**Hand-over after the visit: gripper worn on the wrist**

The customer fits aids for people who have a palm and a working wrist but no useful fingers. They want a gripper, strapped to forearm and hand, that the wearer works by bending the wrist. There is to be nothing to charge. They expect about 20 a year, each adjusted to its wearer. It has to be a cheap product.

**The wearer**
- Wrist up to 66 mm wide at the joint; hand up to 72 mm wide across the back.
- Comfortable bend: from 5° up to 25° down. Full opening and closing must fit inside that.
- Usual effort 2 N m; at most 10 N m.

**What it must do**
- Close when the hand bends down and open when it lifts.
- Hold a fruit of 70 mm and 150 g at the usual effort.
- Open for things up to 110 mm across, and pinch small things with at least 2 N at each fingertip.
- Settle on uneven shapes without being set by hand. If a finger is knocked out of position, it must recover by itself, as the other hand may be no better.
- Survive the full effort, also with the closed gripper pressed on a table.

**Limits**
- No more than 400 g, straps included.
- No more than 145 mm wide at the wrist.
- The middle of a held fruit no more than 220 mm ahead of the wrist joint, as its weight hangs on a weak arm.

**Use and care**
- Indoors at room temperature, against the skin, wiped clean.
- On and off without tools.
- A helper at home must be able to adjust it and change any piece with one simple hand tool.

## Design

**What the wrist can give**

The wrist is the only motor, so I start with its force and travel. The usual 2 N m must pinch and hold; the full 10 N m must break nothing. A 150 g fruit weighs 1.5 N. Pressing the closed claw on a table with full effort, some 218 mm ahead of the wrist, puts 10 / 0.218 = 46 N on the tips.

**A rigid rod above the hinge**

The forearm cuff carries a horn, the hand carries the claw, and a rod joins the horn to a slider in the claw. When the hand bends down, the slider is drawn back and the fingers close. A cord would be lighter, but it only pulls, so it needs an opening spring that the wearer fights in every grip. The rod pushes as well.

The slider's axis lies 59 mm above the wrist, and the horn's pivot at 62 mm. A 40 mm horn would pull harder, but over the whole 30° allowed it moves only about 21 mm, and the 80 mm rod would slope by about 14° to 17°, pushing the slider sideways with 60 N or more at full effort. At 62 mm the slider travels 22.7 mm for 21.5° of wrist. The rod never rises more than 3.1 mm over its length, so less than 7 N goes sideways. The slider is pulled with 2 / 0.06 = 33 N in normal use. With the claw shut the lever is 58 mm, and full effort gives 10 / 0.058 = 172 N.

**Three fingers that find the shape**

Two opposed fingers let a round fruit roll out sideways; a fourth finger adds three pieces and four bolted joints without holding a ball better. Three, set 120° apart, centre it.

A one-piece finger on one pivot would meet a small fruit and a wide jar at single, different points. So each finger has an inner link from the slider (79.5 mm), an outer link from the claw base (54.5 mm) and a fingertip with pivots 24 mm apart. With the slider still, one freedom remains: the fold of the tip. The finger swings in, touches, then folds round the object.

Something must set that order. Small springs would keep their setting, but they are extra pieces. I use friction in joints that exist anyway: about 0.03 N m at the claw arm and 0.06 N m at the tip.

Friction alone would let a knocked finger stay wrong, so solid stops carry the grip:
- The tip's fold ends at 82° on a tooth in the outer link. From there the pull reaches the tip through plastic, not friction.
- The outer link stops at 56° outward. The rest of the opening stroke unfolds a fully folded tip to 69°.
- It also stops at 16°. If a tip has been knocked straight, the closing slider folds it again, to 72° at full stroke.

Near closure a tip moves 3.9 mm for each millimetre of slider: 33 / 3 / 3.9 = 2.8 N at each tip before friction. The claw arm's drag takes about 0.3 N of that.

**Printed pieces, and what printing asks**

At 20 a year, each fitted to a wearer, moulds are out. Filament printing in PLA is cheap and stiff, and a changed size costs only a new file. I take PLA at 45 MPa along its layers and 25 MPa across them, so the pieces are laid, where their shape allows it, with the strands along the main load. The links lie so that they bend within their layers. The claw base stands on the noses of its arms, which keeps its friction faces clean but bends its rails across the layers. A channel between the rails ties them together and runs on through the hub.

The hardest case for a link is a wide object held by one finger on its outward stop. The inner link then stands 52° off the axis and carries 164 / cos 52° = 266 N. Through the 24 mm lever this gives about 77 N at the fingertip.

**One bolt for every joint**

Small steel screws would weigh little, but a 4 mm screw presses on a 6 mm tongue with 266 / (4 × 6) = 11 MPa, and usually needs two tools. A printed bolt with a 9 mm shank brings that to 5 MPa. One design serves all 18 places, with 16 round nuts and a slot for a flat driver.

The shank is 17 mm long. Free forks are 17 mm wide, so the nut locks on the shoulder and the tongue runs loose. Drag forks are 18 mm wide, so the nut squeezes their cheeks. Pivot holes are drilled to 9.3 mm and the M8 threads are chased after printing.

**Round the wrist**

The cuff's ears lie outside the hand piece's arms. Each wrist bolt goes in from outside; its shoulder lands on a ledge in the arm and the nut clamps that ledge, so only the ear turns. This leaves 74 mm between the nuts and 81 mm between the arms.

The straps carry the wrist's reaction. At full effort the palm strap, 64 mm ahead of the hinge, pulls with 10 / 0.064 = 156 N. The forearm strap, 110 mm behind it, would pull with 91 N if it worked alone. Each side of the palm strap carries 78 N through a 40 mm lap; the tape's shear strength must be checked against that. The three straps are bought 25 mm hook-and-loop tape, the only bought part. There are no cables or hoses.

**Putting it together**

Join hand piece and cuff, then bolt the rod into the horn and thread the straps. On the bench, bolt the inner links to the slider and the outer links to the claw base, pass the slider through, and hang the fingertips. Set the claw's rails on the hand piece. With the wrist bent about 13°, the tail bolt goes in through a notch in the rails. Two bolts then hold the claw. Last, tune the six drag joints on the wearer. Any piece comes off with the same driver.

**Check against the brief**

- Wrist range and direction: met, open at 2.8° up and shut at 18.7° down, within the 5° and 25° allowed, with nothing to charge.
- Fruit: to be tested. Three tips at 2.5 N, after the arm's drag, and an assumed friction of 0.3 hold about 2.2 N against 1.5 N. Wet skins are the doubt, as the gripping faces are bare plastic.
- Opening: met. The tips open to a 139 mm circle, 120 mm from tip to tip, for things of 110 mm.
- Pinch: to be tested. It comes to about 2.5 N after the arm's drag, and friction in the guide and the plain pivots takes more of the small margin over 2 N.
- Recovery: met, by the stops, over a full stroke.
- Settling: to be tested, as the order of folding hangs on the drag.
- Full effort: missed. I estimate peaks of 44 MPa at the hand piece's shoulders and 42 MPa at the horn's foot, hardly below the material's 45. Pressed on a table, the rails see an estimated 17 MPa across their layers. The lower outer links, only 6 mm thick, are then bent sideways, and their stress must still be worked out. PLA snaps with sharp edges, here close to the skin. Before anyone wears the gripper, the shoulders, the horn's foot and the rails must be thickened until full effort takes no more than half the strength, about 22 MPa along the layers and 12 MPa across them, and must then hold the full 10 N m. How thick each has to be, and whether the hand, the straps and the rod still clear it, must be worked out first. The model doesn't have this thickening yet.
- Mass: my budget was 270 g. Thick walls in the claw base, outer links and fingertips bring the estimate to 335 g. It is within 400 g, but the thickening adds to it, so the strengthened gripper must be weighed.
- Width at the wrist: met, 128 mm over the bolt heads against 145 mm.
- Reach: met, 193 mm to the middle of the fruit, where 220 mm is the limit.
- Fit: met, 74 mm between the nuts for a 66 mm wrist and 81 mm between the arms for a 72 mm hand.
- On and off: open. The three straps open and close without tools, but a drag nut that has crept needs the driver. If the drag proves to fade between wearings, those joints need spring washers, which the model lacks.
- Tools: one flat driver for the 4 mm slots serves every bolt. The round nuts are held by hand, and whether a tight one can be held is to be tested.
- Room temperature: met, as PLA softens at about 60 °C. A hot car or hot water would soften PLA.
- Wiping: to be tested, as layer lines and tape hold dirt.
- Against the skin: to be tested on the wearer. The cuff's edges are rounded there, but bare plastic and tape may rub.
- Cost: not costed. Printing, drilling, chasing and tape must be priced for 20 a year before it can be called cheap.

The price of this simplicity:
- PLA creeps, so the six drag nuts need a look each time the gripper is put on.
- There is no latch; the wearer keeps the wrist bent as long as the grip lasts.
- The slider's guide is only 14 mm long. Three loaded fingers balance each other, but one finger alone will make it drag.
- When open, the top finger stands 160 mm above the wrist axis, measured square to the hand, and can catch on things. The customer has yet to be asked about this.

design.py (build123d, millimetres) builds the pieces and their assembly, and ends with product, the parts list, where each made piece names the folder of its shop programs. Its other words: bodies: what moves as one, the first standing still; joins: how the copies of a body hold; joints: a tree, each at 0 in the pose drawn; after: joints that move first; holds_by: the pair that keeps a setting, or hand, or load; stops: copies that meet at the end of a range; loops: pins that close a linkage; order: each copy with the way it comes from, and how far; show: about six seconds of the product at work; stands: false if it is held, hung or bolted down; mounted: what a wall, door or bench holds; in_place: wound, tied or threaded where it sits; yearly: how many are made in a year; spec: the ratings, loads, sizes and flows of such a product; tools: tool points with their payload. Part 1 of 2:

FILE: design.py
"""Wrist-driven three-finger gripper, printed in PLA with its bolts and nuts.

A horn on the forearm cuff holds a push rod above the wrist hinge. Bending the wrist down draws the
slider back through the claw base and closes three linkage fingers; lifting the hand opens them.
With the slider, each finger is a five-bar with one freedom to spare, the fold of its tip. Its two inner
pivots run free and its two outer ones are tightened for drag, about 0.03 N m in the claw arm and
0.06 N m in the fingertip, so the finger swings in until it meets the object and then folds round it.
The drag only sets that order. The fold ends on a stop in the outer link's fork, through which the wrist's
force reaches the tip. A tooth in the claw arm halts the outer link both ways: as the claw opens the tip
unfolds, and as it shuts a tip that has been straightened is folded again.
There is no motor, spring, cable or board: the wearer's wrist is the drive. 2 N m at the wrist pulls
the slider with 33 N, less friction, and pinches with about 2.8 N at each tip; its full 10 N m gives 14 N.

x runs toward the elbow and z out of the back of the arm.
Side outlines are (x, z), plans (x, y) and sections (y, z); a third number is a radius.
"""
import math

from build123d import *


# Linkage, from the wrist axis
HORN_PIVOT = (3, 62)
ROD_LENGTH = 80
SLIDER_HEIGHT = 59
SLIDER_LENGTH = 56.5  # from the finger pivots to the tail hole
SLIDER_PIVOT_R = 17.5
BASE_X = -88  # rear face of the claw base, which stops on the front face of the hand piece
ARM_PIVOT = (-36, 45.5)  # from that face and the slider's axis
INNER_LENGTH = 79.5
OUTER_LENGTH = 54.5
LEVER_LENGTH = 24
FINGERS = {"top": 0, "near": 120, "far": 240}
GRIP_CENTRE = -105  # middle of the held object, from the rear face of the claw base

WRIST_BEND = 13
OPEN_BEND = -2.8  # the rod's fork lands on the claw base
SHUT_BEND = 18.7  # the fully folded tips meet; the slider's head is still 3 mm off the claw base, to take up play and flex
OUTER_SPREAD = {"top": 33, "near": 29, "far": 18}
SPREAD_STOP = 56  # the outer link's lug on the tooth in the claw arm
INWARD_STOP = 16  # its spur under that tooth: from here on the slider folds the tip, whatever the drag
FREE_BEND = 4  # a bend that lets an outer link reach both stops
FOLD_STOP = 82  # of the fingertip from the line of its outer link: its lug on the tooth in the fork

# Pivots
PIVOT_HOLE, LEAD_IN, TONGUE_EDGE = 9.3, 0.5, 0.4
EYE_R, TONGUE = 10, 6
FREE_FORK, FREE_GAP = 17, 0.5  # as wide as the bolt's shank is long: the nut locks on the shoulder and the tongue runs free
DRAG_FORK, DRAG_GAP = 18, 0.3  # wider than that: the nut bends the cheeks onto the tongue
TOOTH_WIDTH = 5  # a stop in a drag fork stands clear of both cheeks
FORK_CUT = (Align.MAX, Align.CENTER, Align.CENTER)  # a fork's slot runs out toward -x
STANDING, HANGING = (Align.CENTER, Align.CENTER, Align.MIN), (Align.CENTER, Align.CENTER, Align.MAX)

# Shoulder bolt and nut, printed and then chased: ISO metric M8
SHANK_D, SHANK_LENGTH = 9, FREE_FORK  # tongue and both cheeks bear on the plain shank
THREAD_D, THREAD_PITCH, THREAD_LENGTH = 8, 1.25, 5.5
THREAD_CORE, THREAD_ROOT, FLANK_PLAY = 6.8, 6.5, 0.05  # of the nut, of the bolt, between them
RELIEF_D, RELIEF_LENGTH = 6.4, 1.1  # lets the nut run up to the shoulder
BOLT_LENGTH = SHANK_LENGTH + THREAD_LENGTH
KEYWAY_WIDTH, KEYWAY_DEPTH, KEYWAY_LENGTH = 2, 1, 4.5  # in the shank's end, past every tongue and ear: the bolt is chucked one way only, in time with its thread
HEAD_D, HEAD_HEIGHT, HEAD_SLOT, LOBE_CORNER, HEAD_HUB_D, HEAD_FLOOR = 15.5, 3.6, 4, 1.6, 10, 1.2
SLOT_BLEND = 1
NUT_D, NUT_TOP_D, NUT_HEIGHT, NUT_EDGE = 15.5, 13.5, 5, 1
BED_CHAMFER = 0.4

# Straps: 25 mm hook-and-loop tape in slots that take up to 28 mm
STRAP_WIDTH, STRAP_THICK = 25, 1.5
STRAP_SLOT = (30, 3.2, 0.8)  # length, width, corner radius

# Cuff
CROWN, ARCH_R, ARCH_THICK = 35, 85, 8.5
ARCH_INNER_R = 53  # deepens the necks toward the ears
TAIL_END, TAIL_EDGE, TAIL_END_EDGE = 141, 4, 1
ARCH_EDGE, EAR_EDGE, HORN_BLEND = 2, 0.8, 2
SKIN_EDGE = 1.5  # edges that lie on the arm
EAR_INSIDE, EAR_OUTSIDE, EAR_REAR, EAR_TOP, EAR_SEAT, EAR_SEAT_D = 50.5, 59, 28.5, 8, 1, 18
CUFF_SIDE = [(0, 0, EYE_R), (15, -7, 3), (31.5, -4, -12), (40, 15, 0), (150, 15, 0), (150, 35.5, 0), (43, -0.5, 36), (6, 13, -3)]
CUFF_PLAN = [(21.5, 16, 40), (18, 38, 20), (11.5, EAR_INSIDE), (-12, EAR_INSIDE), (-12, EAR_OUTSIDE + 4), (EAR_REAR, EAR_OUTSIDE + 4),
             (EAR_REAR, 28, 24), (68, 26, 60), (102, 15, 100), (TAIL_END, 11.5)]
HORN_FOOT, HORN_THROAT, HORN_ROOT, HORN_EDGE = (71, 31), 19, 28, 1.5
HORN_RECESS, HORN_RECESS_DEPTH = [(30, 42, 5.5), (48.5, 44, 5.5), (30, 56.5, 5.5)], 7
HORN_SLOT_DEPTH = 10  # behind the pivot
SPINE_PAD_X, SPINE_PAD, SPINE_PAD_HEIGHT = 85, (23, 8), 1
WRIST_SLOT, FOREARM_SLOT = (58, 13), (110, 5.5)  # middle of one slot of each pair

# Claw base
HUB_THICK, HUB_WAIST_R, GUIDE_D = 14, 46, 14
GUIDE_BREAK = 0.3  # of the guide's rear mouth, round which the rod's fork lands
ARM_NOSE_R, ARM_ROOT_R, ARM_BACK_R, ARM_THROAT_R, ARM_EDGE = 9, 33, 12, 12, 1
ARM_SLOT_FLOOR = [(16, -14), (16, 3), (7, 14)]  # from the pivot: the slot is deepest on the arm's underside
# from the pivot: a wedge, whose sloping top and underside are the stops and press lug and spur toward the outer link's eye
TOOTH_TOP, TOOTH_UNDER = [(8.4, -1.2), (12, 1.2)], [(8.4, -3), (10.4, -5)]
ARM_TOOTH = [TOOTH_TOP[0], *TOOTH_UNDER, (12, -6.6), (16.8, -9), (16.8, 4.4), TOOTH_TOP[1]]
RAIL_LENGTH, RAIL_WIDTH, RAIL_EDGE = 60, 15, 2
RAIL_R, RAIL_TOP, RAIL_SEAT = 25, 4, -5  # along a lower claw arm, and across it
RAIL_FIRST_HOLE, RAIL_PITCH, RAIL_HOLES = 14, 15, 3
RAIL_BLEND = 2  # of each rail into the hub
# a channel ties the rails together beside their holes and runs on through the hub, so that its walls print unbroken
KEEL_SIDE, KEEL_FLOOR = (17.1, -8), (17.1, -17.2, 4)
KEEL = [(13.4, -15, 2), (13.4, -2.7, 1), (18, 0), (20, 0), (20, RAIL_SEAT), (KEEL_SIDE[0], RAIL_SEAT), KEEL_FLOOR]
KEEL_FULL, KEEL_END = 34, 54  # it tapers away between these
RAIL_NOTCH_X, RAIL_NOTCH_D = 25, 17  # lets the head of the rod's bolt past

# Hand piece
PALM_Z, SEAT_INNER_R, SEAT_OUTER_R, SEAT_EDGE, VAULT_EDGE = 20, 17.5, 35, 2.5, 1
SADDLE_EDGE = RAIL_BLEND + 0.2  # of its front face, clear of the rails' blends
SADDLE_SIDE = [(24, 30.5, 4), (30, 26, 4), (30, PALM_Z, 2.4)]
HAND_ARM_INSIDE, HAND_ARM_OUTSIDE, HAND_ARM_EDGE = 40.5, 50.2, 3
WRIST_PLAY = 0.5  # of each ear under its bolt's head
WRIST_HEAD_Y = EAR_OUTSIDE + EAR_SEAT + WRIST_PLAY
# a wrist bolt's shoulder lands on a ledge in the arm's bore, and its nut, free on the arm's face for finger and thumb, clamps that ledge
LEDGE_Y, LEDGE_THICK, LEDGE_HOLE = WRIST_HEAD_Y - SHANK_LENGTH, 1.5, 8.1
HUB_INSIDE = LEDGE_Y - LEDGE_THICK
HUB_RAMP, HUB_RAMP_R = (-12, -20), 15  # the arms thin toward the hinge, between these x, which keeps the nuts low toward the skin
HAND_ARM = [(-42.5, 10, 4), (-36, -29, -35), (0, 0, 10.5), (-31, -25, 48.8), (-42.5, 19, 4)]
HAND_ARCH_R, HAND_CROTCH_R = 11, 4
VAULT_Z, VAULT_R, VAULT_WIDTH = 31, 39, 66  # hollow for the back of the hand
TROUGH_DEPTH, TROUGH_R = 12.5, 4  # between the seats
SEAT_POCKET_X, SEAT_POCKET, SEAT_POCKET_DEPTH = 39.5, (35, 10, 3), 12  # under each rail, behind its bolt
SHOULDER = [(20, PALM_Z), (44, PALM_Z), (44, 22), (26.5, 28.5, 9), (26.5, 36), (20, 36)]
SHOULDER_FRONT, SHOULDER_EDGE, SHOULDER_BLEND = [(-43.5, 45), (-48, 32, 15), (-48, 0)], 1.8, 2
PALM_SLOT_X = -64
PALM_SLOT_PATH = [(20, 23.5), (26, 29)]  # from the underside up to the side
MOUNT_DEPTH = 20  # through holes under the rails, from the seat
PILOT_END = SHANK_LENGTH + 0.5  # below a rail bolt's head, which seats before its shoulder can
DRILL_POINT = 118  # the pilot's floor leads the bolt into the thread
WRIST_HOLE = 9.1  # steadies the wrist bolt's shank
WRIST_BOLT_TURN = 3  # angle of the head's slot

# Slider
SHAFT_D, SHAFT_NOSE, SHAFT_BLEND = 13.6, 1.5, 2
SHAFT_FLAT = 5.6  # along the far side, where the supports touch it, clear of the guide
LOBE_FRONT, LOBE_REAR, LOBE_FRONT_R, LOBE_REAR_R, LOBE_ROOT_R, LOBE_EDGE = -10, 9, 9, 9, 4, 2
LOBE_SLOT_R = 7
SUPPORT_ROOM = 0.3  # taken off the two running faces that print on supports, in the top fork and on the tongue
TAIL_TONGUE, TAIL_LEAD_IN = 8, 0.3

# Push rod
ROD_HEIGHT, ROD_EYE_R, ROD_SLOT_DEPTH, ROD_EDGE = 14, 8, 9, 0.6
ROD_NOSE_R = 3.5  # corners of the fork's flat nose, which is the opening stop
ROD_SHOULDER, ROD_BLEND_R = (13.5, 18), 5  # radii about the fork's hole
ROD_BLENDS = [(-6.5, 12), (-61, 20)]  # x and radius, from the eye and from the fork to the bar

# Inner link
PAD_THICK, PAD_WIDTH, PAD_FRONT, PAD_REAR = 5, 29, -65, -14
PAD_CORNERS, PAD_NOOKS = (4, 5), (1.9, 2.5)  # in front and behind: outside corners, and blends into fork and tongue
PAD_DROP = 11.5  # gripping face below the rear pivot
PAD_HEEL, PAD_RAMP, PAD_TOE = (-12, 9), (-24, 14), (-61.5, 8)  # x and radius of the blends from the pad to the eyes
INNER_FRONT = (-math.sqrt(INNER_LENGTH**2 - (PAD_DROP - EYE_R) ** 2), EYE_R - PAD_DROP)
INNER_SLOT_DEPTH = 12  # ends where the cheeks are still deep
ROOT_EYE = (-1, 0, 9.5)  # the rear eye stays inside the slider's head

# Outer link
SHANK_HEIGHT, OUTER_HEEL_R, OUTER_SLOT_DEPTH = 10, 8, 13
OUTER_SHOULDER, OUTER_BLEND_R = (15, 17.5), 4  # from the fork's hole
SHANK_BLENDS = [(-12, 12), (-33, 20)]  # x and radius
HEEL_LUG = [(0, 0), (7.5, -1.8), (*TOOTH_TOP[1], 0.6), (11, 4.6, 1.5), (2.5, 7.3)]  # as it lies on the claw arm's tooth
HEEL_SPUR = [(0, 0), (1, -7.5), (8.6, -7.8, 1.5), (*TOOTH_UNDER[1], 0.6), (7.4, -2)]  # as it lies under that tooth
FORK_TOOTH = [(9.9, -2), (14, -2), (14, 4.5), (9.9, 1.5)]  # from the fork's hole; its underside is the stop

# Fingertip
LEVER = [(0, 0, 9.5), (-39, 11, 3.3), (-52, 8.6, 3), (-46.9, -10.2, -16), (-LEVER_LENGTH, 0, 9), (-12.5, -16.5, -9)]  # a gusset under the neck runs out in the paddle's root
LEVER_LUG = [(0, FORK_TOOTH[0][1]), (12.3, FORK_TOOTH[0][1], 0.5), (11.7, -5, 2), (3, -13)]  # as it lies on the fork's tooth
PADDLE_SIDE = [(-33, 7), (-33, 14), (-45, 15, 25), (-82, 3.5), (-82, -4), (-45, 7.5, 25)]
PADDLE_PLAN = [(-35, 11.5, 4), (-48, 11.5, 30), (-80.5, 6, 4)]
PADDLE_EDGE = 1
NECK_BLEND, NECK_SPAN = 4, (8.3, 12.8)  # of the lever into the paddle's shoulders, and from z to z

# Straps as worn: half of each loop's section
WRIST_LOOP = [(13.8, 23.7, 1.6), (13.8, 35, 1.6), (28.4, 31.3, 5), (28.4, -27, 26)]
FOREARM_LOOP = [(FOREARM_SLOT[1], 25.2, 1.5), (FOREARM_SLOT[1], 36, 1.6), (15.5, 35, 6), (28, 6, 40), (25, -32, 22)]
PALM_LOOP = [(10.5, 29.6, 32), (*PALM_SLOT_PATH[0], 2.4), (*PALM_SLOT_PATH[1], 2), (32, 26.5, 5), (40, 4, 20), (33, -11, 12)]
WRIST_LEAN, FOREARM_LEAN, PALM_LEAN = 12, 18, -5
WRIST_LAP, FOREARM_LAP, PALM_LAP = (-16, 40, -10), (-40, 10, -5), (-15, 25, 0)  # double from y to y, below z
WRIST_HEIGHT = 1.5 * STRAP_THICK - FOREARM_LOOP[-1][1]


def rounded(plane, corners):
    """A face through corners (u, v); a third number is that corner's radius."""
    with BuildSketch(plane) as face:
        Polygon(*[c[:2] for c in corners], align=None)
        for u, v, radius in (c for c in corners if len(c) > 2):
            fillet(face.vertices().sort_by_distance((u, v, 0))[0], radius)
    return face.sketch


def wrapped(plane, circles):
    """A face bounded by arcs (u, v, radius) and their tangents, anticlockwise; a negative radius is hollow."""
    tangents = []
    for (u0, v0, r0), (u1, v1, r1) in zip(circles, circles[1:] + circles[:1]):
        heading = math.atan2(v1 - v0, u1 - u0) + math.asin((r0 - r1) / math.hypot(u1 - u0, v1 - v0))
        out = Vector(math.sin(heading), -math.cos(heading))
        tangents.append((Vector(u0, v0) + out * r0, Vector(u1, v1) + out * r1))
    with BuildSketch(plane) as face:
        with BuildLine():
            for (a, b), (c, _) in zip(tangents, tangents[1:] + tangents[:1]):
                Line(a, b)
                if (c - b).length > 1e-6:
                    TangentArc(b, c, tangent=b - a)
        make_face()
    return face.sketch


def both_sides(half, across):
    """Corners of a symmetric outline from those of one half; across is the coordinate that changes sign."""
    return half + [tuple(-n if k == across else n for k, n in enumerate(c)) for c in reversed(half)]


def star(width, reach, root_r):
    """End view of three forks that run into each other with root_r."""
    side, corners = width / 2, []
    for turn in FINGERS.values():
        c, s = math.cos(math.radians(turn)), math.sin(math.radians(turn))
        for y, z, *radius in ((side, reach), (-side, reach), (-side, side / math.sqrt(3), root_r)):
            corners.append((y * c - z * s, y * s + z * c, *radius))
    return rounded(Plane.YZ, corners)


def third(reach):
    """End view of the 120 degrees that belong to the top finger."""
    return rounded(Plane.YZ, [(0, 0), (reach * math.sqrt(3), reach), (-reach * math.sqrt(3), reach)])


def rims(part):
    """The outer edges of a part's two outermost faces along y."""
    sides = part.faces().filter_by(Axis.Y).group_by(Axis.Y)
    return [e for face in sides[0] + sides[-1] for e in face.outer_wire().edges()]


def flank_edges(part, width):
    """The edges that a part's side outline leaves on its flanks, which are width apart or more."""
    edges = [e for face in part.faces() if abs(face.normal_at().Y) < 1e-3 for e in face.edges()]
    return [e for e in edges if min(abs((e @ t).Y) for t in (0, 0.5, 1)) > width / 2 - 0.01]


def cheek_edges(part, slot):
    """The edges round the noses of a fork's cheeks, beside a slot of that width."""
    cheeks = [face for face in part.faces().filter_by(Axis.Y) if abs(abs(face.center().Y) - slot / 2) < 1e-3 and face.normal_at().Y * face.center().Y < 0]
    return [e for face in cheeks for e in face.outer_wire().edges().filter_by(GeomType.CIRCLE)]


def arch_faces(part):
    """The two largest faces of a part, the lower one first."""
    return part.faces().sort_by(SortBy.AREA)[-2:].sort_by(lambda face: face.bounding_box().max.Z)


def pivot_hole(width, diameter=PIVOT_HOLE, mouths=(LEAD_IN, LEAD_IN)):
    """A hole along y, with a lead-in at each mouth."""
    r, side = diameter / 2, width / 2
    near, far = ([(0, side + 0.2), (r + mouth + 0.2, side + 0.2), (r, side - mouth)] for mouth in mouths)
    return Solid.revolve(rounded(Plane.XY, far + [(u, -v) for u, v in reversed(near)]).face(), 360, Axis.Y)


def thread_groove(bottom, top, male):
    """The groove of the thread, turn by turn from bottom to top; the bolt's ridge passes +x at whole pitches."""
    corners = []
    for r in (THREAD_ROOT / 2, THREAD_D / 2 + 0.05) if male else (THREAD_CORE / 2 - 0.1, THREAD_D / 2):
        ridge = THREAD_PITCH / 16 + (THREAD_D / 2 - r) * math.tan(math.radians(30))
        corners.append((r, THREAD_PITCH / 2 - ridge if male else ridge + FLANK_PLAY))
    helix = Edge.make_helix(THREAD_PITCH, THREAD_PITCH, THREAD_D / 2)
    turn = Solid.sweep(rounded(Plane.XZ, both_sides(corners, 1)).face(), helix, is_frenet=True)
    return [Pos(0, 0, (k + male / 2) * THREAD_PITCH) * turn for k in range(math.floor(bottom / THREAD_PITCH), math.floor(top / THREAD_PITCH))]


def screwed_down(depth):
    """The place of a nut's face that has been screwed along the bolt to that depth under its head."""
    return Pos(0, 0, -depth) * Rot(0, 0, -360 * depth / THREAD_PITCH)


def seat_point(r, t):
    """(y, z) on the hand piece of a point r along a lower claw arm and t across it."""
    a = math.radians(FINGERS["near"])
    return r * math.sin(a) - t * math.cos(a), SLIDER_HEIGHT + r * math.cos(a) + t * math.sin(a)


def keel_section(half):
    """In the rear face of the claw base, a symmetric face through corners (r, t) along a lower claw arm and across it."""
    return rounded(Plane.YZ, both_sides([(seat_point(r, t)[0], seat_point(r, t)[1] - SLIDER_HEIGHT, *radius) for r, t, *radius in half], 0))


def rail_faces(x):
    """On the claw base, the line of holes of the near and the far rail, with z out of the rail's top."""
    y, z = seat_point(RAIL_R, RAIL_TOP)
    return [Pos(x, side * y, z - SLIDER_HEIGHT) * Rot(side * (90 - FINGERS["near"]), 0, 0) for side in (-1, 1)]


def rail_bolts():
    """On the hand piece, the places of the two rail bolts."""
    return [Pos(BASE_X, 0, SLIDER_HEIGHT) * face * Rot(0, 0, 90) for face in rail_faces(RAIL_FIRST_HOLE)]


def make_bolt():
    """Origin under the head, shank toward -z. The head is two lobes beside a slot for a flat driver."""
    crest, root = THREAD_D / 2, RELIEF_D / 2
    relief = -SHANK_LENGTH - RELIEF_LENGTH
    with BuildPart() as stud:
        side = [(0, -SHANK_LENGTH), (root, -SHANK_LENGTH), (root, relief), (crest, relief - crest + root),
                (crest, LEAD_IN - BOLT_LENGTH), (crest - LEAD_IN, -BOLT_LENGTH), (0, -BOLT_LENGTH)]
        revolve(rounded(Plane.XZ, side), Axis.Z)
        for turn in thread_groove(-BOLT_LENGTH - THREAD_PITCH, relief + THREAD_PITCH, male=True):
            add(turn, mode=Mode.SUBTRACT)
    with BuildPart() as bolt:
        with BuildSketch() as lobes:
            Circle(HEAD_D / 2)
            Rectangle(2 * HEAD_D, HEAD_SLOT, mode=Mode.SUBTRACT)
            fillet(lobes.vertices(), LOBE_CORNER)
        extrude(amount=HEAD_HEIGHT)
        chamfer(bolt.edges().group_by(Axis.Z)[-1], BED_CHAMFER)
        # the slot's floor, blended into both lobes
        with Locations((0, 0, HEAD_FLOOR + SLOT_BLEND)):
            Cylinder(HEAD_HUB_D / 2, HEAD_FLOOR + SLOT_BLEND, align=HANGING)
        with BuildSketch(Plane.YZ):
            with Locations((0, HEAD_FLOOR + HEAD_HEIGHT)):
                RectangleRounded(HEAD_SLOT, 2 * HEAD_HEIGHT, SLOT_BLEND)
        extrude(amount=HEAD_D, both=True, mode=Mode.SUBTRACT)
        Cylinder(SHANK_D / 2, SHANK_LENGTH, align=HANGING)
        with BuildSketch(Plane.YZ.offset(KEYWAY_DEPTH - SHANK_D / 2)):
            with Locations((0, -SHANK_LENGTH)):
                SlotOverall(2 * KEYWAY_LENGTH, KEYWAY_WIDTH, rotation=90)
        extrude(amount=-KEYWAY_DEPTH, mode=Mode.SUBTRACT)
        add(stud.part)
    return bolt.part


def make_nut():
    """A round, slightly conical nut that stands on z = 0."""
    with BuildPart() as nut:
        Cone(NUT_D / 2, NUT_TOP_D / 2, NUT_HEIGHT, align=STANDING)
        fillet(nut.edges().group_by(Axis.Z)[-1], NUT_EDGE)
        chamfer(nut.edges().group_by(Axis.Z)[0], BED_CHAMFER)
        Hole(THREAD_CORE / 2)
        for turn in thread_groove(-THREAD_PITCH, NUT_HEIGHT + THREAD_PITCH, male=False):
            add(turn, mode=Mode.SUBTRACT)
    return nut.part


def horn():
    """The cuff's horn, with a recess in each side and a fork in its nose."""
    x, z = HORN_PIVOT
    with BuildPart() as part:
        with BuildSketch(Plane.XZ):
            with BuildLine():
                ThreePointArc((x, z + EYE_R), (x - EYE_R, z), (x, z - EYE_R))
                throat = TangentArc((x, z - EYE_R), (x + HORN_THROAT, z - EYE_R - HORN_THROAT), tangent=(1, 0))
                Polyline(throat @ 1, (x + HORN_THROAT, HORN_ROOT), (HORN_FOOT[0], HORN_ROOT), HORN_FOOT)
                TangentArc((x, z + EYE_R), HORN_FOOT, tangent=(1, 0))
            make_face()
        extrude(amount=FREE_FORK / 2, both=True)
        fillet([e for e in rims(part.part) if e.geom_type == GeomType.CIRCLE or e.center().X < x + HORN_THROAT + 1], HORN_EDGE)
        for side in (1, -1):
            extrude(wrapped(Plane.XZ.offset(side * FREE_FORK / 2), HORN_RECESS), amount=HORN_RECESS_DEPTH, both=True, mode=Mode.SUBTRACT)
        floors = part.faces().filter_by(Axis.Y).sort_by(SortBy.AREA)[:2]
        fillet([e for face in part.faces().filter_by(Axis.Y) for wire in face.inner_wires() for e in wire.edges()] + floors.edges(), HORN_EDGE)
        with Locations((x + HORN_SLOT_DEPTH, 0, z)):
            Box(3 * EYE_R, TONGUE + FREE_GAP, 4 * EYE_R, align=FORK_CUT, mode=Mode.SUBTRACT)
        chamfer(cheek_edges(part.part, TONGUE + FREE_GAP), LEAD_IN)
        add(Pos(x, 0, z) * pivot_hole(FREE_FORK), mode=Mode.SUBTRACT)
    return part.part


def make_cuff():
    """Origin on the wrist axis."""
    ear_thick, ear_y = EAR_OUTSIDE - EAR_INSIDE, (EAR_INSIDE + EAR_OUTSIDE) / 2
    with BuildPart() as cuff:
        # arch over the wrist, cut back to a tail with rounded edges
        with BuildSketch(Plane.YZ):
            with Locations((0, CROWN - ARCH_R)):
                Circle(ARCH_R)
            with Locations((0, CROWN - ARCH_THICK - ARCH_INNER_R)):
                Circle(ARCH_INNER_R, mode=Mode.SUBTRACT)
        extrude(amount=TAIL_END + 1, both=True)
        extrude(rounded(Plane.XY, both_sides(CUFF_PLAN, 1)), amount=CROWN + 1, both=True, mode=Mode.INTERSECT)
        fillet([e for e in arch_faces(cuff)[-1].edges() if EAR_REAR - 1 < e.center().X < TAIL_END - 1], TAIL_EDGE)
        fillet([e for e in arch_faces(cuff)[0].edges() if -EYE_R < e.center().X < TAIL_END - 1 and abs(e.center().Y) < EAR_OUTSIDE], SKIN_EDGE)
        fillet(cuff.edges().group_by(Axis.X)[-1], TAIL_END_EDGE)
        # ears, with a seat for each bolt's head
        with Locations((0, ear_y, EAR_TOP), (0, -ear_y, EAR_TOP)):
            Box(2 * (EAR_REAR - TAIL_EDGE), ear_thick, 2 * EYE_R, align=HANGING)
        extrude(wrapped(Plane.XZ, CUFF_SIDE), amount=EAR_OUTSIDE, both=True, mode=Mode.INTERSECT)
        fillet(arch_faces(cuff)[-1].edges().sort_by_distance((EAR_REAR, 0, CROWN))[0], ARCH_EDGE)
        fillet(rims(cuff.part), EAR_EDGE)
        with Locations((0, ear_y + EAR_SEAT / 2, 0), (0, -ear_y - EAR_SEAT / 2, 0)):
            Cylinder(EAR_SEAT_D / 2, ear_thick + EAR_SEAT, rotation=(90, 0, 0))
            add(pivot_hole(ear_thick + EAR_SEAT), mode=Mode.SUBTRACT)
        add(horn())
        fillet([e for e in cuff.edges(Select.NEW) if e.center().Z > HORN_ROOT + 1], HORN_BLEND)
        # low pad on the spine
        with BuildSketch(Plane.XY.offset(CROWN + SPINE_PAD_HEIGHT)):
            with Locations((SPINE_PAD_X, 0)):
                SlotOverall(*SPINE_PAD)
        extrude(amount=-2 * SPINE_PAD_HEIGHT)
        fillet(cuff.faces().filter_by(Axis.Z).sort_by(Axis.Z)[-1].edges(), 0.6 * SPINE_PAD_HEIGHT)
        # strap slots
        with BuildSketch():
            with Locations(*[(x, side * y) for x, y in (WRIST_SLOT, FOREARM_SLOT) for side in (1, -1)]):
                RectangleRounded(*STRAP_SLOT)
        extrude(amount=CROWN + 1, mode=Mode.SUBTRACT)
    return cuff.part


def make_hand_piece():
    """Origin on the wrist axis, x along the slider."""
    rear = BASE_X + RAIL_LENGTH
    with BuildPart() as saddle:
        # two sloping seats, which centre the claw's rails
        section = [(*seat_point(SEAT_INNER_R, RAIL_SEAT - TROUGH_DEPTH), TROUGH_R), (*seat_point(SEAT_INNER_R, RAIL_SEAT), SEAT_EDGE),
                   (*seat_point(SEAT_OUTER_R, RAIL_SEAT), SEAT_EDGE), *SADDLE_SIDE]
        extrude(rounded(Plane.YZ.offset(BASE_X), both_sides(section, 0)), amount=RAIL_LENGTH, dir=(1, 0, 0))
        fillet(saddle.edges().group_by(Axis.X)[0], SADDLE_EDGE)
    with BuildPart() as shoulder:
        extrude(rounded(Plane.YZ.offset(rear), SHOULDER), amount=RAIL_LENGTH, dir=(-1, 0, 0))
        extrude(rounded(Plane.XY, [(rear, 0), (rear, SHOULDER_FRONT[0][1]), *SHOULDER_FRONT]), amount=SLIDER_HEIGHT, both=True, mode=Mode.INTERSECT)
        fillet([e for e in shoulder.edges() if e.geom_type != GeomType.LINE and e.center().X < SHOULDER_FRONT[0][0] and e.center().Z > PALM_Z + 1], SHOULDER_EDGE)
    with BuildPart() as hand:
        # two arms and the arch between them
        extrude(wrapped(Plane.XZ, HAND_ARM), amount=HAND_ARM_OUTSIDE, both=True)
        fillet(rims(hand.part), HAND_ARM_EDGE)
        arch = [(HAND_ARM_INSIDE, -PALM_Z), (HAND_ARM_INSIDE, PALM_Z, HAND_ARCH_R)]
        extrude(rounded(Plane.YZ.offset(rear + HAND_CROTCH_R), both_sides(arch, 0)), amount=RAIL_LENGTH, dir=(-1, 0, 0), mode=Mode.SUBTRACT)
        crotch = [(2 * EYE_R, HUB_INSIDE), (HUB_RAMP[0], HUB_INSIDE, HUB_RAMP_R), (HUB_RAMP[1], HAND_ARM_INSIDE, HUB_RAMP_R), (rear, HAND_ARM_INSIDE, HAND_CROTCH_R)]
        extrude(rounded(Plane.XY, both_sides(crotch, 1)), amount=SLIDER_HEIGHT, both=True, mode=Mode.SUBTRACT)
        fillet([e for face in hand.faces().filter_by(Axis.Y) if abs(abs(face.center().Y) - HUB_INSIDE) < 1e-3 for e in face.edges().filter_by(GeomType.CIRCLE)], SKIN_EDGE)
        add([shoulder.part, shoulder.part.mirror(Plane.XZ)])
        add(saddle.part)
        fillet([e for e in hand.edges(Select.NEW) if e.center().Z > PALM_Z + 0.1 and e.center().X < rear - 0.1], SHOULDER_BLEND)
        with BuildSketch(Plane.YZ):
            with Locations((0, VAULT_Z - VAULT_R)):
                Circle(VAULT_R)
            Rectangle(VAULT_WIDTH, 2 * VAULT_R, mode=Mode.INTERSECT)
        extrude(amount=BASE_X - 1, mode=Mode.SUBTRACT)
        for x in (BASE_X, rear):
            fillet(hand.edges().sort_by_distance((x, 0, VAULT_Z))[0], VAULT_EDGE)
        # pockets in the seats
        with BuildSketch(*[Plane(Pos(BASE_X, 0, SLIDER_HEIGHT) * face).offset(RAIL_SEAT - RAIL_TOP) for face in rail_faces(SEAT_POCKET_X)]):
            RectangleRounded(*SEAT_POCKET)
        extrude(amount=-SEAT_POCKET_DEPTH, mode=Mode.SUBTRACT)
        # strap slots
        for side in (1, -1):
            low, high = (Vector(PALM_SLOT_X, side * y, z) for y, z in PALM_SLOT_PATH)
            with BuildSketch(Plane(low, x_dir=(1, 0, 0), z_dir=high - low)):
                RectangleRounded(*STRAP_SLOT)
            extrude(amount=(high - low).length + 2, both=True, mode=Mode.SUBTRACT)
        # threaded holes for the rail bolts
        mouth, pilot, core = RAIL_TOP - RAIL_SEAT, PIVOT_HOLE / 2, THREAD_CORE / 2
        bore = [(0, 0), (pilot + LEAD_IN, 0), (pilot, -LEAD_IN), (pilot, mouth - PILOT_END),
                (core, mouth - PILOT_END - (pilot - core) / math.tan(math.radians(DRILL_POINT / 2))), (core, -MOUNT_DEPTH), (0, -MOUNT_DEPTH)]
        for head in rail_bolts():
            with Locations(head * Pos(0, 0, -mouth)):
                add(Solid.revolve(rounded(Plane.XZ, bore).face(), 360, Axis.Z), mode=Mode.SUBTRACT)
            for turn in thread_groove(-mouth - MOUNT_DEPTH, THREAD_PITCH - PILOT_END, male=False):
                add(head * turn, mode=Mode.SUBTRACT)
        # wrist holes, each with its ledge
        shank, stud = WRIST_HOLE / 2, LEDGE_HOLE / 2
        bore = [(0, 0), (stud, 0), (stud, LEDGE_Y), (shank, LEDGE_Y), (shank, HAND_ARM_OUTSIDE - LEAD_IN), (shank + 2 * LEAD_IN, HAND_ARM_OUTSIDE + LEAD_IN), (0, HAND_ARM_OUTSIDE + LEAD_IN)]
        add([Rot(turn, 0, 0) * Solid.revolve(rounded(Plane.XY, bore).face(), 360, Axis.Y) for turn in (0, 180)], mode=Mode.SUBTRACT)
    return hand.part


def make_claw_base():
    """Origin on the slider's axis, in the rear face."""
    x, r = ARM_PIVOT
    top, under = r + ARM_NOSE_R, r - ARM_NOSE_R
    with BuildPart() as arm:
        # one hooked and forked arm with its third of the hub
        with BuildSketch(Plane.XZ) as hook:
            with BuildLine():
                Polyline((x, top), (ARM_ROOT_R - top, top), (0, ARM_ROOT_R), (0, 0), (-HUB_THICK, 0), (-HUB_THICK, under), (x, under))
                ThreePointArc((x, under), (x - ARM_NOSE_R, r), (x, top))
            make_face()
            for corner, radius in (((ARM_ROOT_R - top, top), ARM_BACK_R), ((-HUB_THICK, under), ARM_THROAT_R), ((0, ARM_ROOT_R), 2 * ARM_EDGE)):
                fillet(hook.vertices().sort_by_distance(corner)[0], radius)
        extrude(amount=top, both=True)
        extrude(star(DRAG_FORK, top + 1, HUB_WAIST_R), amount=top, both=True, mode=Mode.INTERSECT)
        extrude(third(2 * top), amount=top, both=True, mode=Mode.INTERSECT)
        fillet(flank_edges(arm.part, DRAG_FORK), ARM_EDGE)
        # the fork, and in it the tooth that stops the outer link
        pivot = Plane.XZ.shift_origin((x, 0, r))
        slot = [(-2 * EYE_R, ARM_SLOT_FLOOR[0][1]), *ARM_SLOT_FLOOR, (-2 * EYE_R, ARM_SLOT_FLOOR[-1][1])]
        extrude(rounded(pivot, slot), amount=(TONGUE + DRAG_GAP) / 2, both=True, mode=Mode.SUBTRACT)
        chamfer(cheek_edges(arm.part, TONGUE + DRAG_GAP), LEAD_IN)
        extrude(rounded(pivot, ARM_TOOTH), amount=TOOTH_WIDTH / 2, both=True)
        add(Pos(x, 0, r) * pivot_hole(DRAG_FORK), mode=Mode.SUBTRACT)
    with BuildPart() as rail:
        # the near rail, blended into a foot that sinks in the hub; its outer side stays flush
        Box(RAIL_LENGTH, RAIL_WIDTH, RAIL_TOP - RAIL_SEAT, align=(Align.MIN, Align.CENTER, Align.MAX))
        fillet(rail.edges().filter_by_position(Axis.X, 1, RAIL_LENGTH), RAIL_EDGE)
        extrude(offset(rail.faces().sort_by(Axis.X)[0], RAIL_BLEND + 0.2, mode=Mode.PRIVATE), amount=RAIL_EDGE, dir=(-1, 0, 0))
        fillet(rail.faces().filter_by(Axis.X).sort_by(Axis.X)[1].inner_wires()[0].edges(), RAIL_BLEND)
        split(bisect_by=Plane.XZ.offset(RAIL_WIDTH / 2), keep=Keep.BOTTOM)
    with BuildPart() as keel:
        extrude(keel_section([KEEL_SIDE, KEEL_FLOOR]), amount=HUB_THICK, dir=(-1, 0, 0))
        fillet(keel.edges().group_by(Axis.X)[0], ARM_EDGE)
        extrude(keel_section(KEEL), amount=KEEL_END, dir=(1, 0, 0))
        low, high = keel.part.bounding_box().min.Z, keel.part.bounding_box().max.Z
        extrude(rounded(Plane.XZ, [(KEEL_FULL, low), (KEEL_END + 1, low), (KEEL_END + 1, high - 1)]), amount=top, both=True, mode=Mode.SUBTRACT)
    with BuildPart() as base:
        add([Rot(turn, 0, 0) * arm.part for turn in FINGERS.values()])
        near = rail_faces(0)[0] * rail.part
        add([near, near.mirror(Plane.XZ), keel.part])
        with Locations(*[face for k in range(RAIL_HOLES) for face in rail_faces(RAIL_FIRST_HOLE + k * RAIL_PITCH)]):
            Hole(PIVOT_HOLE / 2, RAIL_TOP - RAIL_SEAT + 1)
        with Locations((RAIL_NOTCH_X, 0, 0)):
            Cylinder(RAIL_NOTCH_D / 2, 2 * top, rotation=(90, 0, 0), mode=Mode.SUBTRACT)
        add(Pos(-HUB_THICK / 2, 0, 0) * Rot(0, 0, 90) * pivot_hole(HUB_THICK, GUIDE_D, (GUIDE_BREAK, LEAD_IN)), mode=Mode.SUBTRACT)
    return base.part


def make_slider():
    """Origin on the axis, in the plane of the three finger pivots."""
    top = SLIDER_PIVOT_R + EYE_R
    with BuildPart() as lobe:
        side = [(LOBE_FRONT, 0), (LOBE_REAR, 0), (LOBE_REAR, top, LOBE_REAR_R), (LOBE_FRONT, top, LOBE_FRONT_R)]
        extrude(rounded(Plane.XZ, side), amount=top, both=True)
        extrude(star(FREE_FORK, top + 1, LOBE_ROOT_R), amount=top, both=True, mode=Mode.INTERSECT)
        extrude(third(2 * top), amount=top, both=True, mode=Mode.INTERSECT)
        fillet(flank_edges(lobe.part, FREE_FORK), LOBE_EDGE)
        with Locations((0, 0, LOBE_SLOT_R)):
            Box(3 * EYE_R, TONGUE + FREE_GAP, top, align=STANDING, mode=Mode.SUBTRACT)
        chamfer(cheek_edges(lobe.part, TONGUE + FREE_GAP), LEAD_IN)
        add(Pos(0, 0, SLIDER_PIVOT_R) * pivot_hole(FREE_FORK), mode=Mode.SUBTRACT)
    with BuildPart() as slider:
        # the shaft, blended into a collar that sinks in the head, and its flat
        end, r, collar = SLIDER_LENGTH + ROD_EYE_R, SHAFT_D / 2, SHAFT_D / 2 + SHAFT_BLEND + 0.2
        side = [(LOBE_REAR - SHAFT_BLEND, 0), (end, 0), (end, r - SHAFT_NOSE), (end - SHAFT_NOSE, r), (LOBE_REAR, r, SHAFT_BLEND), (LOBE_REAR, collar), (LOBE_REAR - SHAFT_BLEND, collar)]
        revolve(rounded(Plane.XY, side), Axis.X)
        flat = [(LOBE_REAR + SHAFT_BLEND, SHAFT_FLAT, SHAFT_BLEND), (end + 1, SHAFT_FLAT), (end + 1, 2 * collar), (LOBE_REAR + SHAFT_BLEND, 2 * collar)]
        extrude(rounded(Plane.XY, flat), amount=collar, both=True, mode=Mode.SUBTRACT)
        # flat tongue for the rod's fork
        flank = (TAIL_TONGUE + SHAFT_D) / 2
        with Locations(*[(SLIDER_LENGTH - ROD_SLOT_DEPTH, y, 0) for y in (flank - SUPPORT_ROOM, -flank)]):
            Box(3 * EYE_R, SHAFT_D, 2 * SHAFT_D, align=(Align.MIN, Align.CENTER, Align.CENTER), mode=Mode.SUBTRACT)
        add(Pos(SLIDER_LENGTH, -SUPPORT_ROOM / 2, 0) * pivot_hole(TAIL_TONGUE - SUPPORT_ROOM, mouths=(TAIL_LEAD_IN, TAIL_LEAD_IN)), mode=Mode.SUBTRACT)
        add([Rot(turn, 0, 0) * lobe.part for turn in FINGERS.values()])
        with Locations((0, -SUPPORT_ROOM, collar)):
            Box(3 * EYE_R, TONGUE + FREE_GAP, top, align=STANDING, mode=Mode.SUBTRACT)
    return slider.part


def make_push_rod():
    """Origin in the eye that sits in the horn; the fork lies toward -x, and its nose lands flat on the claw base."""
    fork, corner = -ROD_LENGTH, ROD_EYE_R - ROD_NOSE_R
    wide, narrow = ROD_SHOULDER
    lean = (rod_ends(OPEN_BEND)[0][1] - SLIDER_HEIGHT) / ROD_LENGTH
    with BuildPart() as rod:
        above = [*[(x, ROD_HEIGHT / 2 + radius, -radius) for x, radius in ROD_BLENDS], (fork + ROD_SLOT_DEPTH, 0, ROD_EYE_R)]
        below = [(x, -z, radius) for x, z, radius in reversed(above)]
        nose = [(fork - corner + z * lean, z, ROD_NOSE_R) for z in (corner, -corner)]
        extrude(wrapped(Plane.XZ, [(0, 0, ROD_EYE_R), *above, *nose, *below]), amount=FREE_FORK, both=True)
        plan = [(0, FREE_FORK / 2), (wide, FREE_FORK / 2, ROD_BLEND_R), (narrow, TONGUE / 2, ROD_BLEND_R), (ROD_LENGTH + EYE_R, TONGUE / 2)]
        add(Pos(fork, 0, 0) * Rot(0, 180, 0) * Solid.revolve(rounded(Plane.XY, both_sides(plan, 1)).face(), 360, Axis.Y), mode=Mode.INTERSECT)
        fillet(flank_edges(rod.part, TONGUE), ROD_EDGE)
        with Locations((fork + ROD_SLOT_DEPTH, 0, 0)):
            Box(3 * EYE_R, TAIL_TONGUE + FREE_GAP, 3 * EYE_R, align=FORK_CUT, mode=Mode.SUBTRACT)
        chamfer(cheek_edges(rod.part, TAIL_TONGUE + FREE_GAP), LEAD_IN)
        add([pivot_hole(TONGUE), Pos(fork, 0, 0) * pivot_hole(FREE_FORK)], mode=Mode.SUBTRACT)
    return rod.part


def make_inner_link():
    """Origin in the eye that sits in the slider; the gripping face looks toward -z."""
    x, z = INNER_FRONT
    with BuildPart() as link:
        heel = (PAD_HEEL[0], PAD_HEEL[1] - PAD_DROP, PAD_HEEL[1])
        back = [(at, PAD_THICK - PAD_DROP + radius, -radius) for at, radius in (PAD_RAMP, PAD_TOE)]
        extrude(wrapped(Plane.XZ, [(x, z, EYE_R), heel, ROOT_EYE, *back]), amount=PAD_WIDTH, both=True)
        plan = [(x - 2 * EYE_R, FREE_FORK / 2), (PAD_FRONT, FREE_FORK / 2, PAD_NOOKS[0]), (PAD_FRONT, PAD_WIDTH / 2, PAD_CORNERS[0]),
                (PAD_REAR, PAD_WIDTH / 2, PAD_CORNERS[1]), (PAD_REAR, TONGUE / 2, PAD_NOOKS[1]), (2 * EYE_R, TONGUE / 2)]
        extrude(rounded(Plane.XY, both_sides(plan, 1)), amount=2 * EYE_R, both=True, mode=Mode.INTERSECT)
        chamfer(flank_edges(link.part, TONGUE), TONGUE_EDGE)
        with Locations((x + INNER_SLOT_DEPTH, 0, 0)):
            Box(3 * EYE_R, TONGUE + FREE_GAP, 3 * EYE_R, align=FORK_CUT, mode=Mode.SUBTRACT)
        chamfer(cheek_edges(link.part, TONGUE + FREE_GAP), LEAD_IN)
        add([pivot_hole(TONGUE), Pos(x, 0, z) * pivot_hole(FREE_FORK)], mode=Mode.SUBTRACT)
    return link.part


def make_outer_link():
    """Origin in the eye that sits in the claw base; the fork lies toward -x."""
    fork = -OUTER_LENGTH
    wide, narrow = (fork + s for s in OUTER_SHOULDER)
    with BuildPart() as link:
        above = [(x, SHANK_HEIGHT / 2 + radius, -radius) for x, radius in SHANK_BLENDS]
        below = [(x, -z, radius) for x, z, radius in reversed(above)]
        extrude(wrapped(Plane.XZ, [(0, 0, OUTER_HEEL_R), *above, (fork, 0, EYE_R), *below]), amount=DRAG_FORK, both=True)
        plan = [(fork - 2 * EYE_R, DRAG_FORK / 2), (wide, DRAG_FORK / 2, OUTER_BLEND_R), (narrow, TONGUE / 2, OUTER_BLEND_R), (EYE_R, TONGUE / 2)]
        extrude(rounded(Plane.XY, both_sides(plan, 1)), amount=2 * EYE_R, both=True, mode=Mode.INTERSECT)
        for spread, lug in ((SPREAD_STOP, HEEL_LUG), (INWARD_STOP, HEEL_SPUR)):
            extrude(Rot(0, -spread, 0) * rounded(Plane.XZ, lug), amount=TONGUE / 2, both=True)
        chamfer(flank_edges(link.part, TONGUE), LEAD_IN)
        # the fork, and in it the tooth that stops the fingertip
        with Locations((fork + OUTER_SLOT_DEPTH, 0, 0)):
            Box(3 * EYE_R, TONGUE + DRAG_GAP, 3 * EYE_R, align=FORK_CUT, mode=Mode.SUBTRACT)
        chamfer(cheek_edges(link.part, TONGUE + DRAG_GAP), LEAD_IN)
        extrude(Pos(fork, 0, 0) * rounded(Plane.XZ, FORK_TOOTH), amount=TOOTH_WIDTH / 2, both=True)
        add([pivot_hole(TONGUE), Pos(fork, 0, 0) * pivot_hole(DRAG_FORK)], mode=Mode.SUBTRACT)
    return link.part


def make_fingertip():
    """Origin in the end hole; the paddle lies toward -x and grips toward -z."""
    with BuildPart() as lever:
        extrude(wrapped(Plane.XZ, LEVER), amount=TONGUE / 2, both=True)
        extrude(Rot(0, FOLD_STOP, 0) * rounded(Plane.XZ, LEVER_LUG), amount=TONGUE / 2, both=True)
        chamfer(rims(lever.part), TONGUE_EDGE)
    with BuildPart() as tip:
        extrude(rounded(Plane.XZ, PADDLE_SIDE), amount=2 * EYE_R, both=True)
        extrude(rounded(Plane.XY, both_sides(PADDLE_PLAN, 1)), amount=2 * EYE_R, both=True, mode=Mode.INTERSECT)
        broad = [face for face in tip.faces() if abs(face.normal_at().Z) > 0.5]
        fillet([e for face in broad for e in face.edges() if e.bounding_box().size.Y < 2 * EYE_R], PADDLE_EDGE)
        add(lever.part)
        shoulder, side = PADDLE_PLAN[0][0], TONGUE / 2
        neck = [(shoulder - 1, side + NECK_BLEND + 0.2), (shoulder, side + NECK_BLEND + 0.2), (shoulder, side, NECK_BLEND), (shoulder + NECK_BLEND + 0.2, side)]
        extrude(rounded(Plane.XY.offset(NECK_SPAN[0]), both_sides(neck, 1)), amount=NECK_SPAN[1] - NECK_SPAN[0], dir=(0, 0, 1))
        add([pivot_hole(TONGUE), Pos(-LEVER_LENGTH, 0, 0) * pivot_hole(TONGUE)], mode=Mode.SUBTRACT)
    return tip.part


def make_strap(loop, lean, lap):
    """Hook-and-loop tape, closed on itself round the arm; it leans about its slots."""
    middle = rounded(Plane.YZ, both_sides(loop, 0))
    inside, outside, overlap = (offset(middle, k * STRAP_THICK) for k in (-0.5, 0.5, 1.5))
    (y0, y1, z), reach = lap, 2 * STRAP_WIDTH
    with BuildPart() as strap:
        extrude(overlap, amount=reach, both=True)
        extrude(rounded(Plane.YZ, [(y0, -reach), (y1, -reach), (y1, z), (y0, z)]), amount=reach, both=True, mode=Mode.INTERSECT)
        extrude(outside, amount=reach, both=True)
        extrude(inside, amount=reach, both=True, mode=Mode.SUBTRACT)
        with Locations(Pos(0, 0, (loop[0][1] + loop[1][1]) / 2) * Rot(0, lean, 0)):
            Box(STRAP_WIDTH, 4 * reach, 4 * reach, mode=Mode.INTERSECT)
    return strap.part

def apex(a, a_length, b, b_length):
    """The forward point that lies a_length from a and b_length from b."""
    d = math.dist(a, b)
    heading = math.atan2(b[1] - a[1], b[0] - a[0]) + math.acos((a_length**2 + d * d - b_length**2) / (2 * a_length * d))
    return a[0] + a_length * math.cos(heading), a[1] + a_length * math.sin(heading)


def link_place(start, end):
    """Sets a link's origin on start (x, z) and turns its -x toward end."""
    return Pos(start[0], 0, start[1]) * Rot(0, math.degrees(math.atan2(end[1] - start[1], start[0] - end[0])), 0)


def rod_ends(bend):
    """The rod's two pivots (x, z) as the hand piece sees them at a bend of the wrist."""
    x, _, z = (Rot(0, bend, 0) * Pos(HORN_PIVOT[0], 0, HORN_PIVOT[1])).position
    return (x, z), (x - math.sqrt(ROD_LENGTH**2 - (z - SLIDER_HEIGHT) ** 2), SLIDER_HEIGHT)


def root_pin(bend):
    """The pivot of an inner link on the slider (x, z) as the claw base sees it."""
    return rod_ends(bend)[1][0] - SLIDER_LENGTH - BASE_X, SLIDER_PIVOT_R


def finger_pins(bend, spread):
    """The fingertip's end and knuckle pivots, likewise."""
    end = (ARM_PIVOT[0] - OUTER_LENGTH * math.cos(math.radians(spread)), ARM_PIVOT[1] + OUTER_LENGTH * math.sin(math.radians(spread)))
    return end, apex(root_pin(bend), INNER_LENGTH, end, LEVER_LENGTH)


def fold_at(bend, spread):
    """How far a fingertip is folded from the line of its outer link."""
    end, knuckle = finger_pins(bend, spread)
    return spread + math.degrees(math.atan2(end[1] - knuckle[1], end[0] - knuckle[0]))


def spread_at(bend, fold):
    """The spread of an outer link whose fingertip keeps its fold."""
    along, across = OUTER_LENGTH + LEVER_LENGTH * math.cos(math.radians(fold)), LEVER_LENGTH * math.sin(math.radians(fold))
    x, z = apex(root_pin(bend), INNER_LENGTH, ARM_PIVOT, math.hypot(along, across))
    return math.degrees(math.atan2(z - ARM_PIVOT[1], ARM_PIVOT[0] - x) + math.atan2(across, along))


def linkage(bend, spread):
    """The place of every link at a bend of the wrist and a spread of each outer link."""
    nose, tail = rod_ends(bend)
    at = {"cuff": Pos(0, 0, WRIST_HEIGHT)}
    at["hand"] = at["cuff"] * Rot(0, -bend, 0)
    at["rod"] = at["hand"] * link_place(nose, tail)
    at["slider"] = at["hand"] * Pos(tail[0] - SLIDER_LENGTH, 0, SLIDER_HEIGHT)
    at["base"] = at["hand"] * Pos(BASE_X, 0, SLIDER_HEIGHT)
    for finger, turn in FINGERS.items():
        plane = at["base"] * Rot(turn, 0, 0)
        end, knuckle = finger_pins(bend, spread[finger])
        at[f"{finger} outer"] = plane * link_place(ARM_PIVOT, end)
        at[f"{finger} inner"] = plane * link_place(root_pin(bend), knuckle) * link_place((0, 0), INNER_FRONT).inverse()
        at[f"{finger} tip"] = plane * link_place(end, knuckle)
    return at


AT = linkage(WRIST_BEND, OUTER_SPREAD)
FOLD = {f: fold_at(WRIST_BEND, OUTER_SPREAD[f]) for f in FINGERS}

# Pivots: the body that carries bolt and nut, the middle of the joint, its grip, the side of the head, the angle of the slot
WRIST_Y, WRIST_GRIP = (WRIST_HEAD_Y + HUB_INSIDE) / 2, WRIST_HEAD_Y - HUB_INSIDE
PIVOTS = {
    "near wrist": ("hand", AT["hand"] * Pos(0, -WRIST_Y, 0), WRIST_GRIP, -1, WRIST_BOLT_TURN),
    "far wrist": ("hand", AT["hand"] * Pos(0, WRIST_Y, 0), WRIST_GRIP, 1, WRIST_BOLT_TURN),
    "horn": ("cuff", AT["cuff"] * Pos(HORN_PIVOT[0], 0, HORN_PIVOT[1]), FREE_FORK, -1, 0),
    "tail": ("rod", AT["rod"] * Pos(-ROD_LENGTH, 0, 0), FREE_FORK, -1, 0),
}
for f, turn in FINGERS.items():
    PIVOTS[f"{f} root"] = ("slider", AT["slider"] * Rot(turn, 0, 0) * Pos(0, 0, SLIDER_PIVOT_R), FREE_FORK, 1, 120)
    PIVOTS[f"{f} knuckle"] = (f"{f} inner", AT[f"{f} tip"] * Pos(-LEVER_LENGTH, 0, 0), FREE_FORK, 1, 25)
    PIVOTS[f"{f} end"] = (f"{f} outer", AT[f"{f} tip"], DRAG_FORK, -1 if f == "far" else 1, 100)
    PIVOTS[f"{f} heel"] = ("hand", AT["base"] * Rot(turn, 0, 0) * Pos(ARM_PIVOT[0], 0, ARM_PIVOT[1]), DRAG_FORK, 1, 85 if f == "far" else 145)

BOLT_AT, NUT_AT = {}, {}
for name, (_, middle, grip, side, slot) in PIVOTS.items():
    BOLT_AT[name] = middle * Rot(-90 * side, 0, 0) * Pos(0, 0, grip / 2) * Rot(0, 0, slot)
    NUT_AT[name] = BOLT_AT[name] * screwed_down(grip) * Rot(180, 0, 0)
BOLT_AT["near rail"], BOLT_AT["far rail"] = (AT["hand"] * place for place in rail_bolts())
BLUE_BOLTS = [name for name in BOLT_AT if name.endswith(("wrist", "horn", "heel"))]
BLACK_BOLTS = [name for name in BOLT_AT if name not in BLUE_BOLTS]
BLUE_NUTS = [name for name in NUT_AT if name.endswith(("wrist", "horn", "heel", "knuckle"))]
BLACK_NUTS = [name for name in NUT_AT if name not in BLUE_NUTS]

if __name__ == "__main__":
    inner_link, outer_link, fingertip, bolt, nut = make_inner_link(), make_outer_link(), make_fingertip(), make_bolt(), make_nut()
    assembly = Compound(children=[
        AT["cuff"] * make_cuff(),  # Cuff-1
        AT["hand"] * make_hand_piece(),  # Hand piece-1
        AT["base"] * make_claw_base(),  # Claw base-1
        AT["slider"] * make_slider(),  # Slider-1
        AT["rod"] * make_push_rod(),  # Push rod-1
        *[AT[f"{f} inner"] * inner_link for f in FINGERS],  # Inner link
        *[AT[f"{f} outer"] * outer_link for f in FINGERS],  # Outer link
        *[AT[f"{f} tip"] * fingertip for f in FINGERS],  # Fingertip
        *[BOLT_AT[name] * bolt for name in BLUE_BOLTS],  # Blue bolt
        *[BOLT_AT[name] * bolt for name in BLACK_BOLTS],  # Black bolt
        *[NUT_AT[name] * nut for name in BLUE_NUTS],  # Blue nut
        *[NUT_AT[name] * nut for name in BLACK_NUTS],  # Black nut
        AT["cuff"] * Pos(WRIST_SLOT[0], 0, 0) * make_strap(WRIST_LOOP, WRIST_LEAN, WRIST_LAP),  # Wrist strap-1
        AT["cuff"] * Pos(FOREARM_SLOT[0], 0, 0) * make_strap(FOREARM_LOOP, FOREARM_LEAN, FOREARM_LAP),  # Forearm strap-1
        AT["hand"] * Pos(PALM_SLOT_X, 0, 0) * make_strap(PALM_LOOP, PALM_LEAN, PALM_LAP),  # Palm strap-1
    ])

BOLT = {name: f"{colour} bolt-{k}" for colour, names in (("Blue", BLUE_BOLTS), ("Black", BLACK_BOLTS)) for k, name in enumerate(names, 1)}
NUT = {name: f"{colour} nut-{k}" for colour, names in (("Blue", BLUE_NUTS), ("Black", BLACK_NUTS)) for k, name in enumerate(names, 1)}
NUMBER = {f: k for k, f in enumerate(FINGERS, 1)}


def point(place, x=0, y=0, z=0):
    return [round(v, 3) for v in (place * Pos(x, y, z)).position]


def way(place, x, y, z):
    return [round(v, 5) for v in (place * Pos(x, y, z)).position - place.position]


def printed(folder, colour, **more):
    return {"folder": folder, "material": "PLA", "finish": f"{colour} plastic", **more}


def thread(male, start, end):
    return {"male": male, "d": THREAD_D, "pitch": THREAD_PITCH, "from": start, "to": end}


def fasteners(body):
    return [copies[name] for name, pivot in PIVOTS.items() if pivot[0] == body for copies in (BOLT, NUT)]


def pin(pivot):
    middle = PIVOTS[pivot][1]
    return {"at": point(middle), "axis": way(middle, 0, 1, 0)}


def hinge(name, on, moves, pivot, **more):
    return {"name": name, "type": "hinge", "on": on, "moves": moves, **pin(pivot), **more}


def put(copy, place, direction, travel):
    return {"put": [copy], "from": way(place, *direction), "travel": travel}


def bolt_up(name):
    """The bolt goes in from its head's side and the nut is screwed on from the other."""
    bolt, screwed = put(BOLT[name], BOLT_AT[name], (0, 0, 1), BOLT_LENGTH + 2), {"lead": THREAD_PITCH, "at": point(BOLT_AT[name])}
    if name not in NUT:
        return [bolt | screwed]
    return [bolt, put(NUT[name], BOLT_AT[name], (0, 0, -1), NUT_HEIGHT + 4) | screwed]


def hang(piece, along, *pivots):
    """One piece of each finger slides into place along one of its links and is bolted, finger by finger."""
    steps = []
    for f in FINGERS:
        steps.append(put(f"{piece}-{NUMBER[f]}", AT[f"{f} {along}"], FORWARD, 25))
        for pivot in pivots:
            steps += bolt_up(f"{f} {pivot}")
    return steps


def spreads(angle):
    return {f"{f} spread": round(angle - OUTER_SPREAD[f], 2) for f in FINGERS}


def claw(bend, fold, seconds):
    return {"move": {"wrist": round(bend - WRIST_BEND, 1), **spreads(spread_at(bend, fold))}, "seconds": seconds}


BLACK, GREY, NATURAL, BLUE = "#161616", "#9aa5a2", "#ece7d6", "#1c8ce8"
BOLT_THREAD = [thread(True, [0, 0, -SHANK_LENGTH - RELIEF_LENGTH], [0, 0, -BOLT_LENGTH])]
NUT_THREAD = [thread(False, [0, 0, 0], [0, 0, NUT_HEIGHT])]
HAND_THREADS = [thread(False, point(head, z=-PILOT_END), point(head, z=-BOLT_LENGTH)) for head in rail_bolts()]
TAPE = {"bought": "back-to-back hook-and-loop tape 25 mm, cut to length", "material": "fabric", "finish": "#1d1e24 fabric", "grams": 4}
WRIST_STOPS = [round(bend - WRIST_BEND, 1) for bend in (OPEN_BEND, SHUT_BEND)]
SLIDER_STOPS = [round(rod_ends(WRIST_BEND)[1][0] - rod_ends(bend)[1][0], 2) for bend in (SHUT_BEND, OPEN_BEND)]
SHUT_SPREADS = spreads(spread_at(SHUT_BEND, FOLD_STOP))
FORWARD = (-1, 0, 0)
OPEN_FOLD = fold_at(OPEN_BEND, SPREAD_STOP)  # 69 degrees, to which a full opening brings each tip back
FRUIT_BENDS, PINCH_BENDS = (13.1, 16), (15.5, SHUT_BEND - 0.1)  # from the first touch until the tips have folded to their stops
UNFOLD_BEND = 6  # on opening, the outer links meet their stops here
LET_GO = [claw(UNFOLD_BEND, FOLD_STOP, 0.7), claw(OPEN_BEND, OPEN_FOLD, 0.5)]

product = {
    "name": "Wrist-driven three-finger gripper",
    "yearly": 20,
    "pieces": {
        "Cuff": printed("cuff", BLACK),
        "Hand piece": printed("hand_piece", NATURAL, threads=HAND_THREADS),
        "Claw base": printed("claw_base", BLACK),
        "Slider": printed("slider", NATURAL),
        "Push rod": printed("push_rod", GREY),
        "Inner link": printed("inner_link", GREY),
        "Outer link": printed("outer_link", GREY),
        "Fingertip": printed("fingertip", BLACK),
        "Blue bolt": printed("bolt", BLUE, threads=BOLT_THREAD),
        "Black bolt": printed("bolt", BLACK, threads=BOLT_THREAD),
        "Blue nut": printed("nut", BLUE, threads=NUT_THREAD),
        "Black nut": printed("nut", BLACK, threads=NUT_THREAD),
        "Wrist strap": TAPE,
        "Forearm strap": TAPE,
        "Palm strap": TAPE,
    },
    "bodies": {
        "cuff": ["Cuff-1", "Wrist strap-1", "Forearm strap-1", *fasteners("cuff")],
        "hand": ["Hand piece-1", "Claw base-1", "Palm strap-1", BOLT["near rail"], BOLT["far rail"], *fasteners("hand")],
        "rod": ["Push rod-1", *fasteners("rod")],
        "slider": ["Slider-1", *fasteners("slider")],
        **{f"{f} {link}": [f"{piece}-{NUMBER[f]}", *fasteners(f"{f} {link}")]
           for f in FINGERS for link, piece in (("inner", "Inner link"), ("outer", "Outer link"), ("tip", "Fingertip"))},
    },
    # each strap is threaded through two slots and closed on itself by its hooks, not knotted
    "joins": [["Wrist strap-1", "Cuff-1", "tie"], ["Forearm strap-1", "Cuff-1", "tie"], ["Palm strap-1", "Hand piece-1", "tie"]],
    "joints": [
        # the wrist runs free: the wearer's hand turns and holds it, and off the arm the claw falls shut
        {"name": "wrist", "type": "hinge", "on": "cuff", "moves": "hand", "at": point(AT["cuff"]), "axis": [0, -1, 0],
         "range": WRIST_STOPS, "after": SHUT_SPREADS, "holds_by": "hand"},
        # the rod swings 18 degrees, as far as the wrist's stops let it, not all round
        hinge("rod", "cuff", "rod", "horn"),
        {"name": "slider", "type": "slide", "on": "hand", "moves": "slider", "at": point(AT["base"], -HUB_THICK / 2), "axis": way(AT["base"], *FORWARD), "range": SLIDER_STOPS,
         "after": SHUT_SPREADS},
        *[hinge(f"{f} spread", "hand", f"{f} outer", f"{f} heel", range=[a - OUTER_SPREAD[f] for a in (INWARD_STOP, SPREAD_STOP)],
                after={"wrist": FREE_BEND - WRIST_BEND}, holds_by=["Claw base-1", f"Outer link-{NUMBER[f]}"]) for f in FINGERS],
        *[hinge(f"{f} fold", f"{f} outer", f"{f} tip", f"{f} end", axis=way(AT[f"{f} tip"], 0, -1, 0), range=[round(a - FOLD[f], 2) for a in (0, FOLD_STOP)],
                holds_by=[f"Outer link-{NUMBER[f]}", f"Fingertip-{NUMBER[f]}"]) for f in FINGERS],
        # the roots swing about 40 degrees, as far as their loops let them, not all round
        *[hinge(f"{f} root", "slider", f"{f} inner", f"{f} root") for f in FINGERS],
    ],
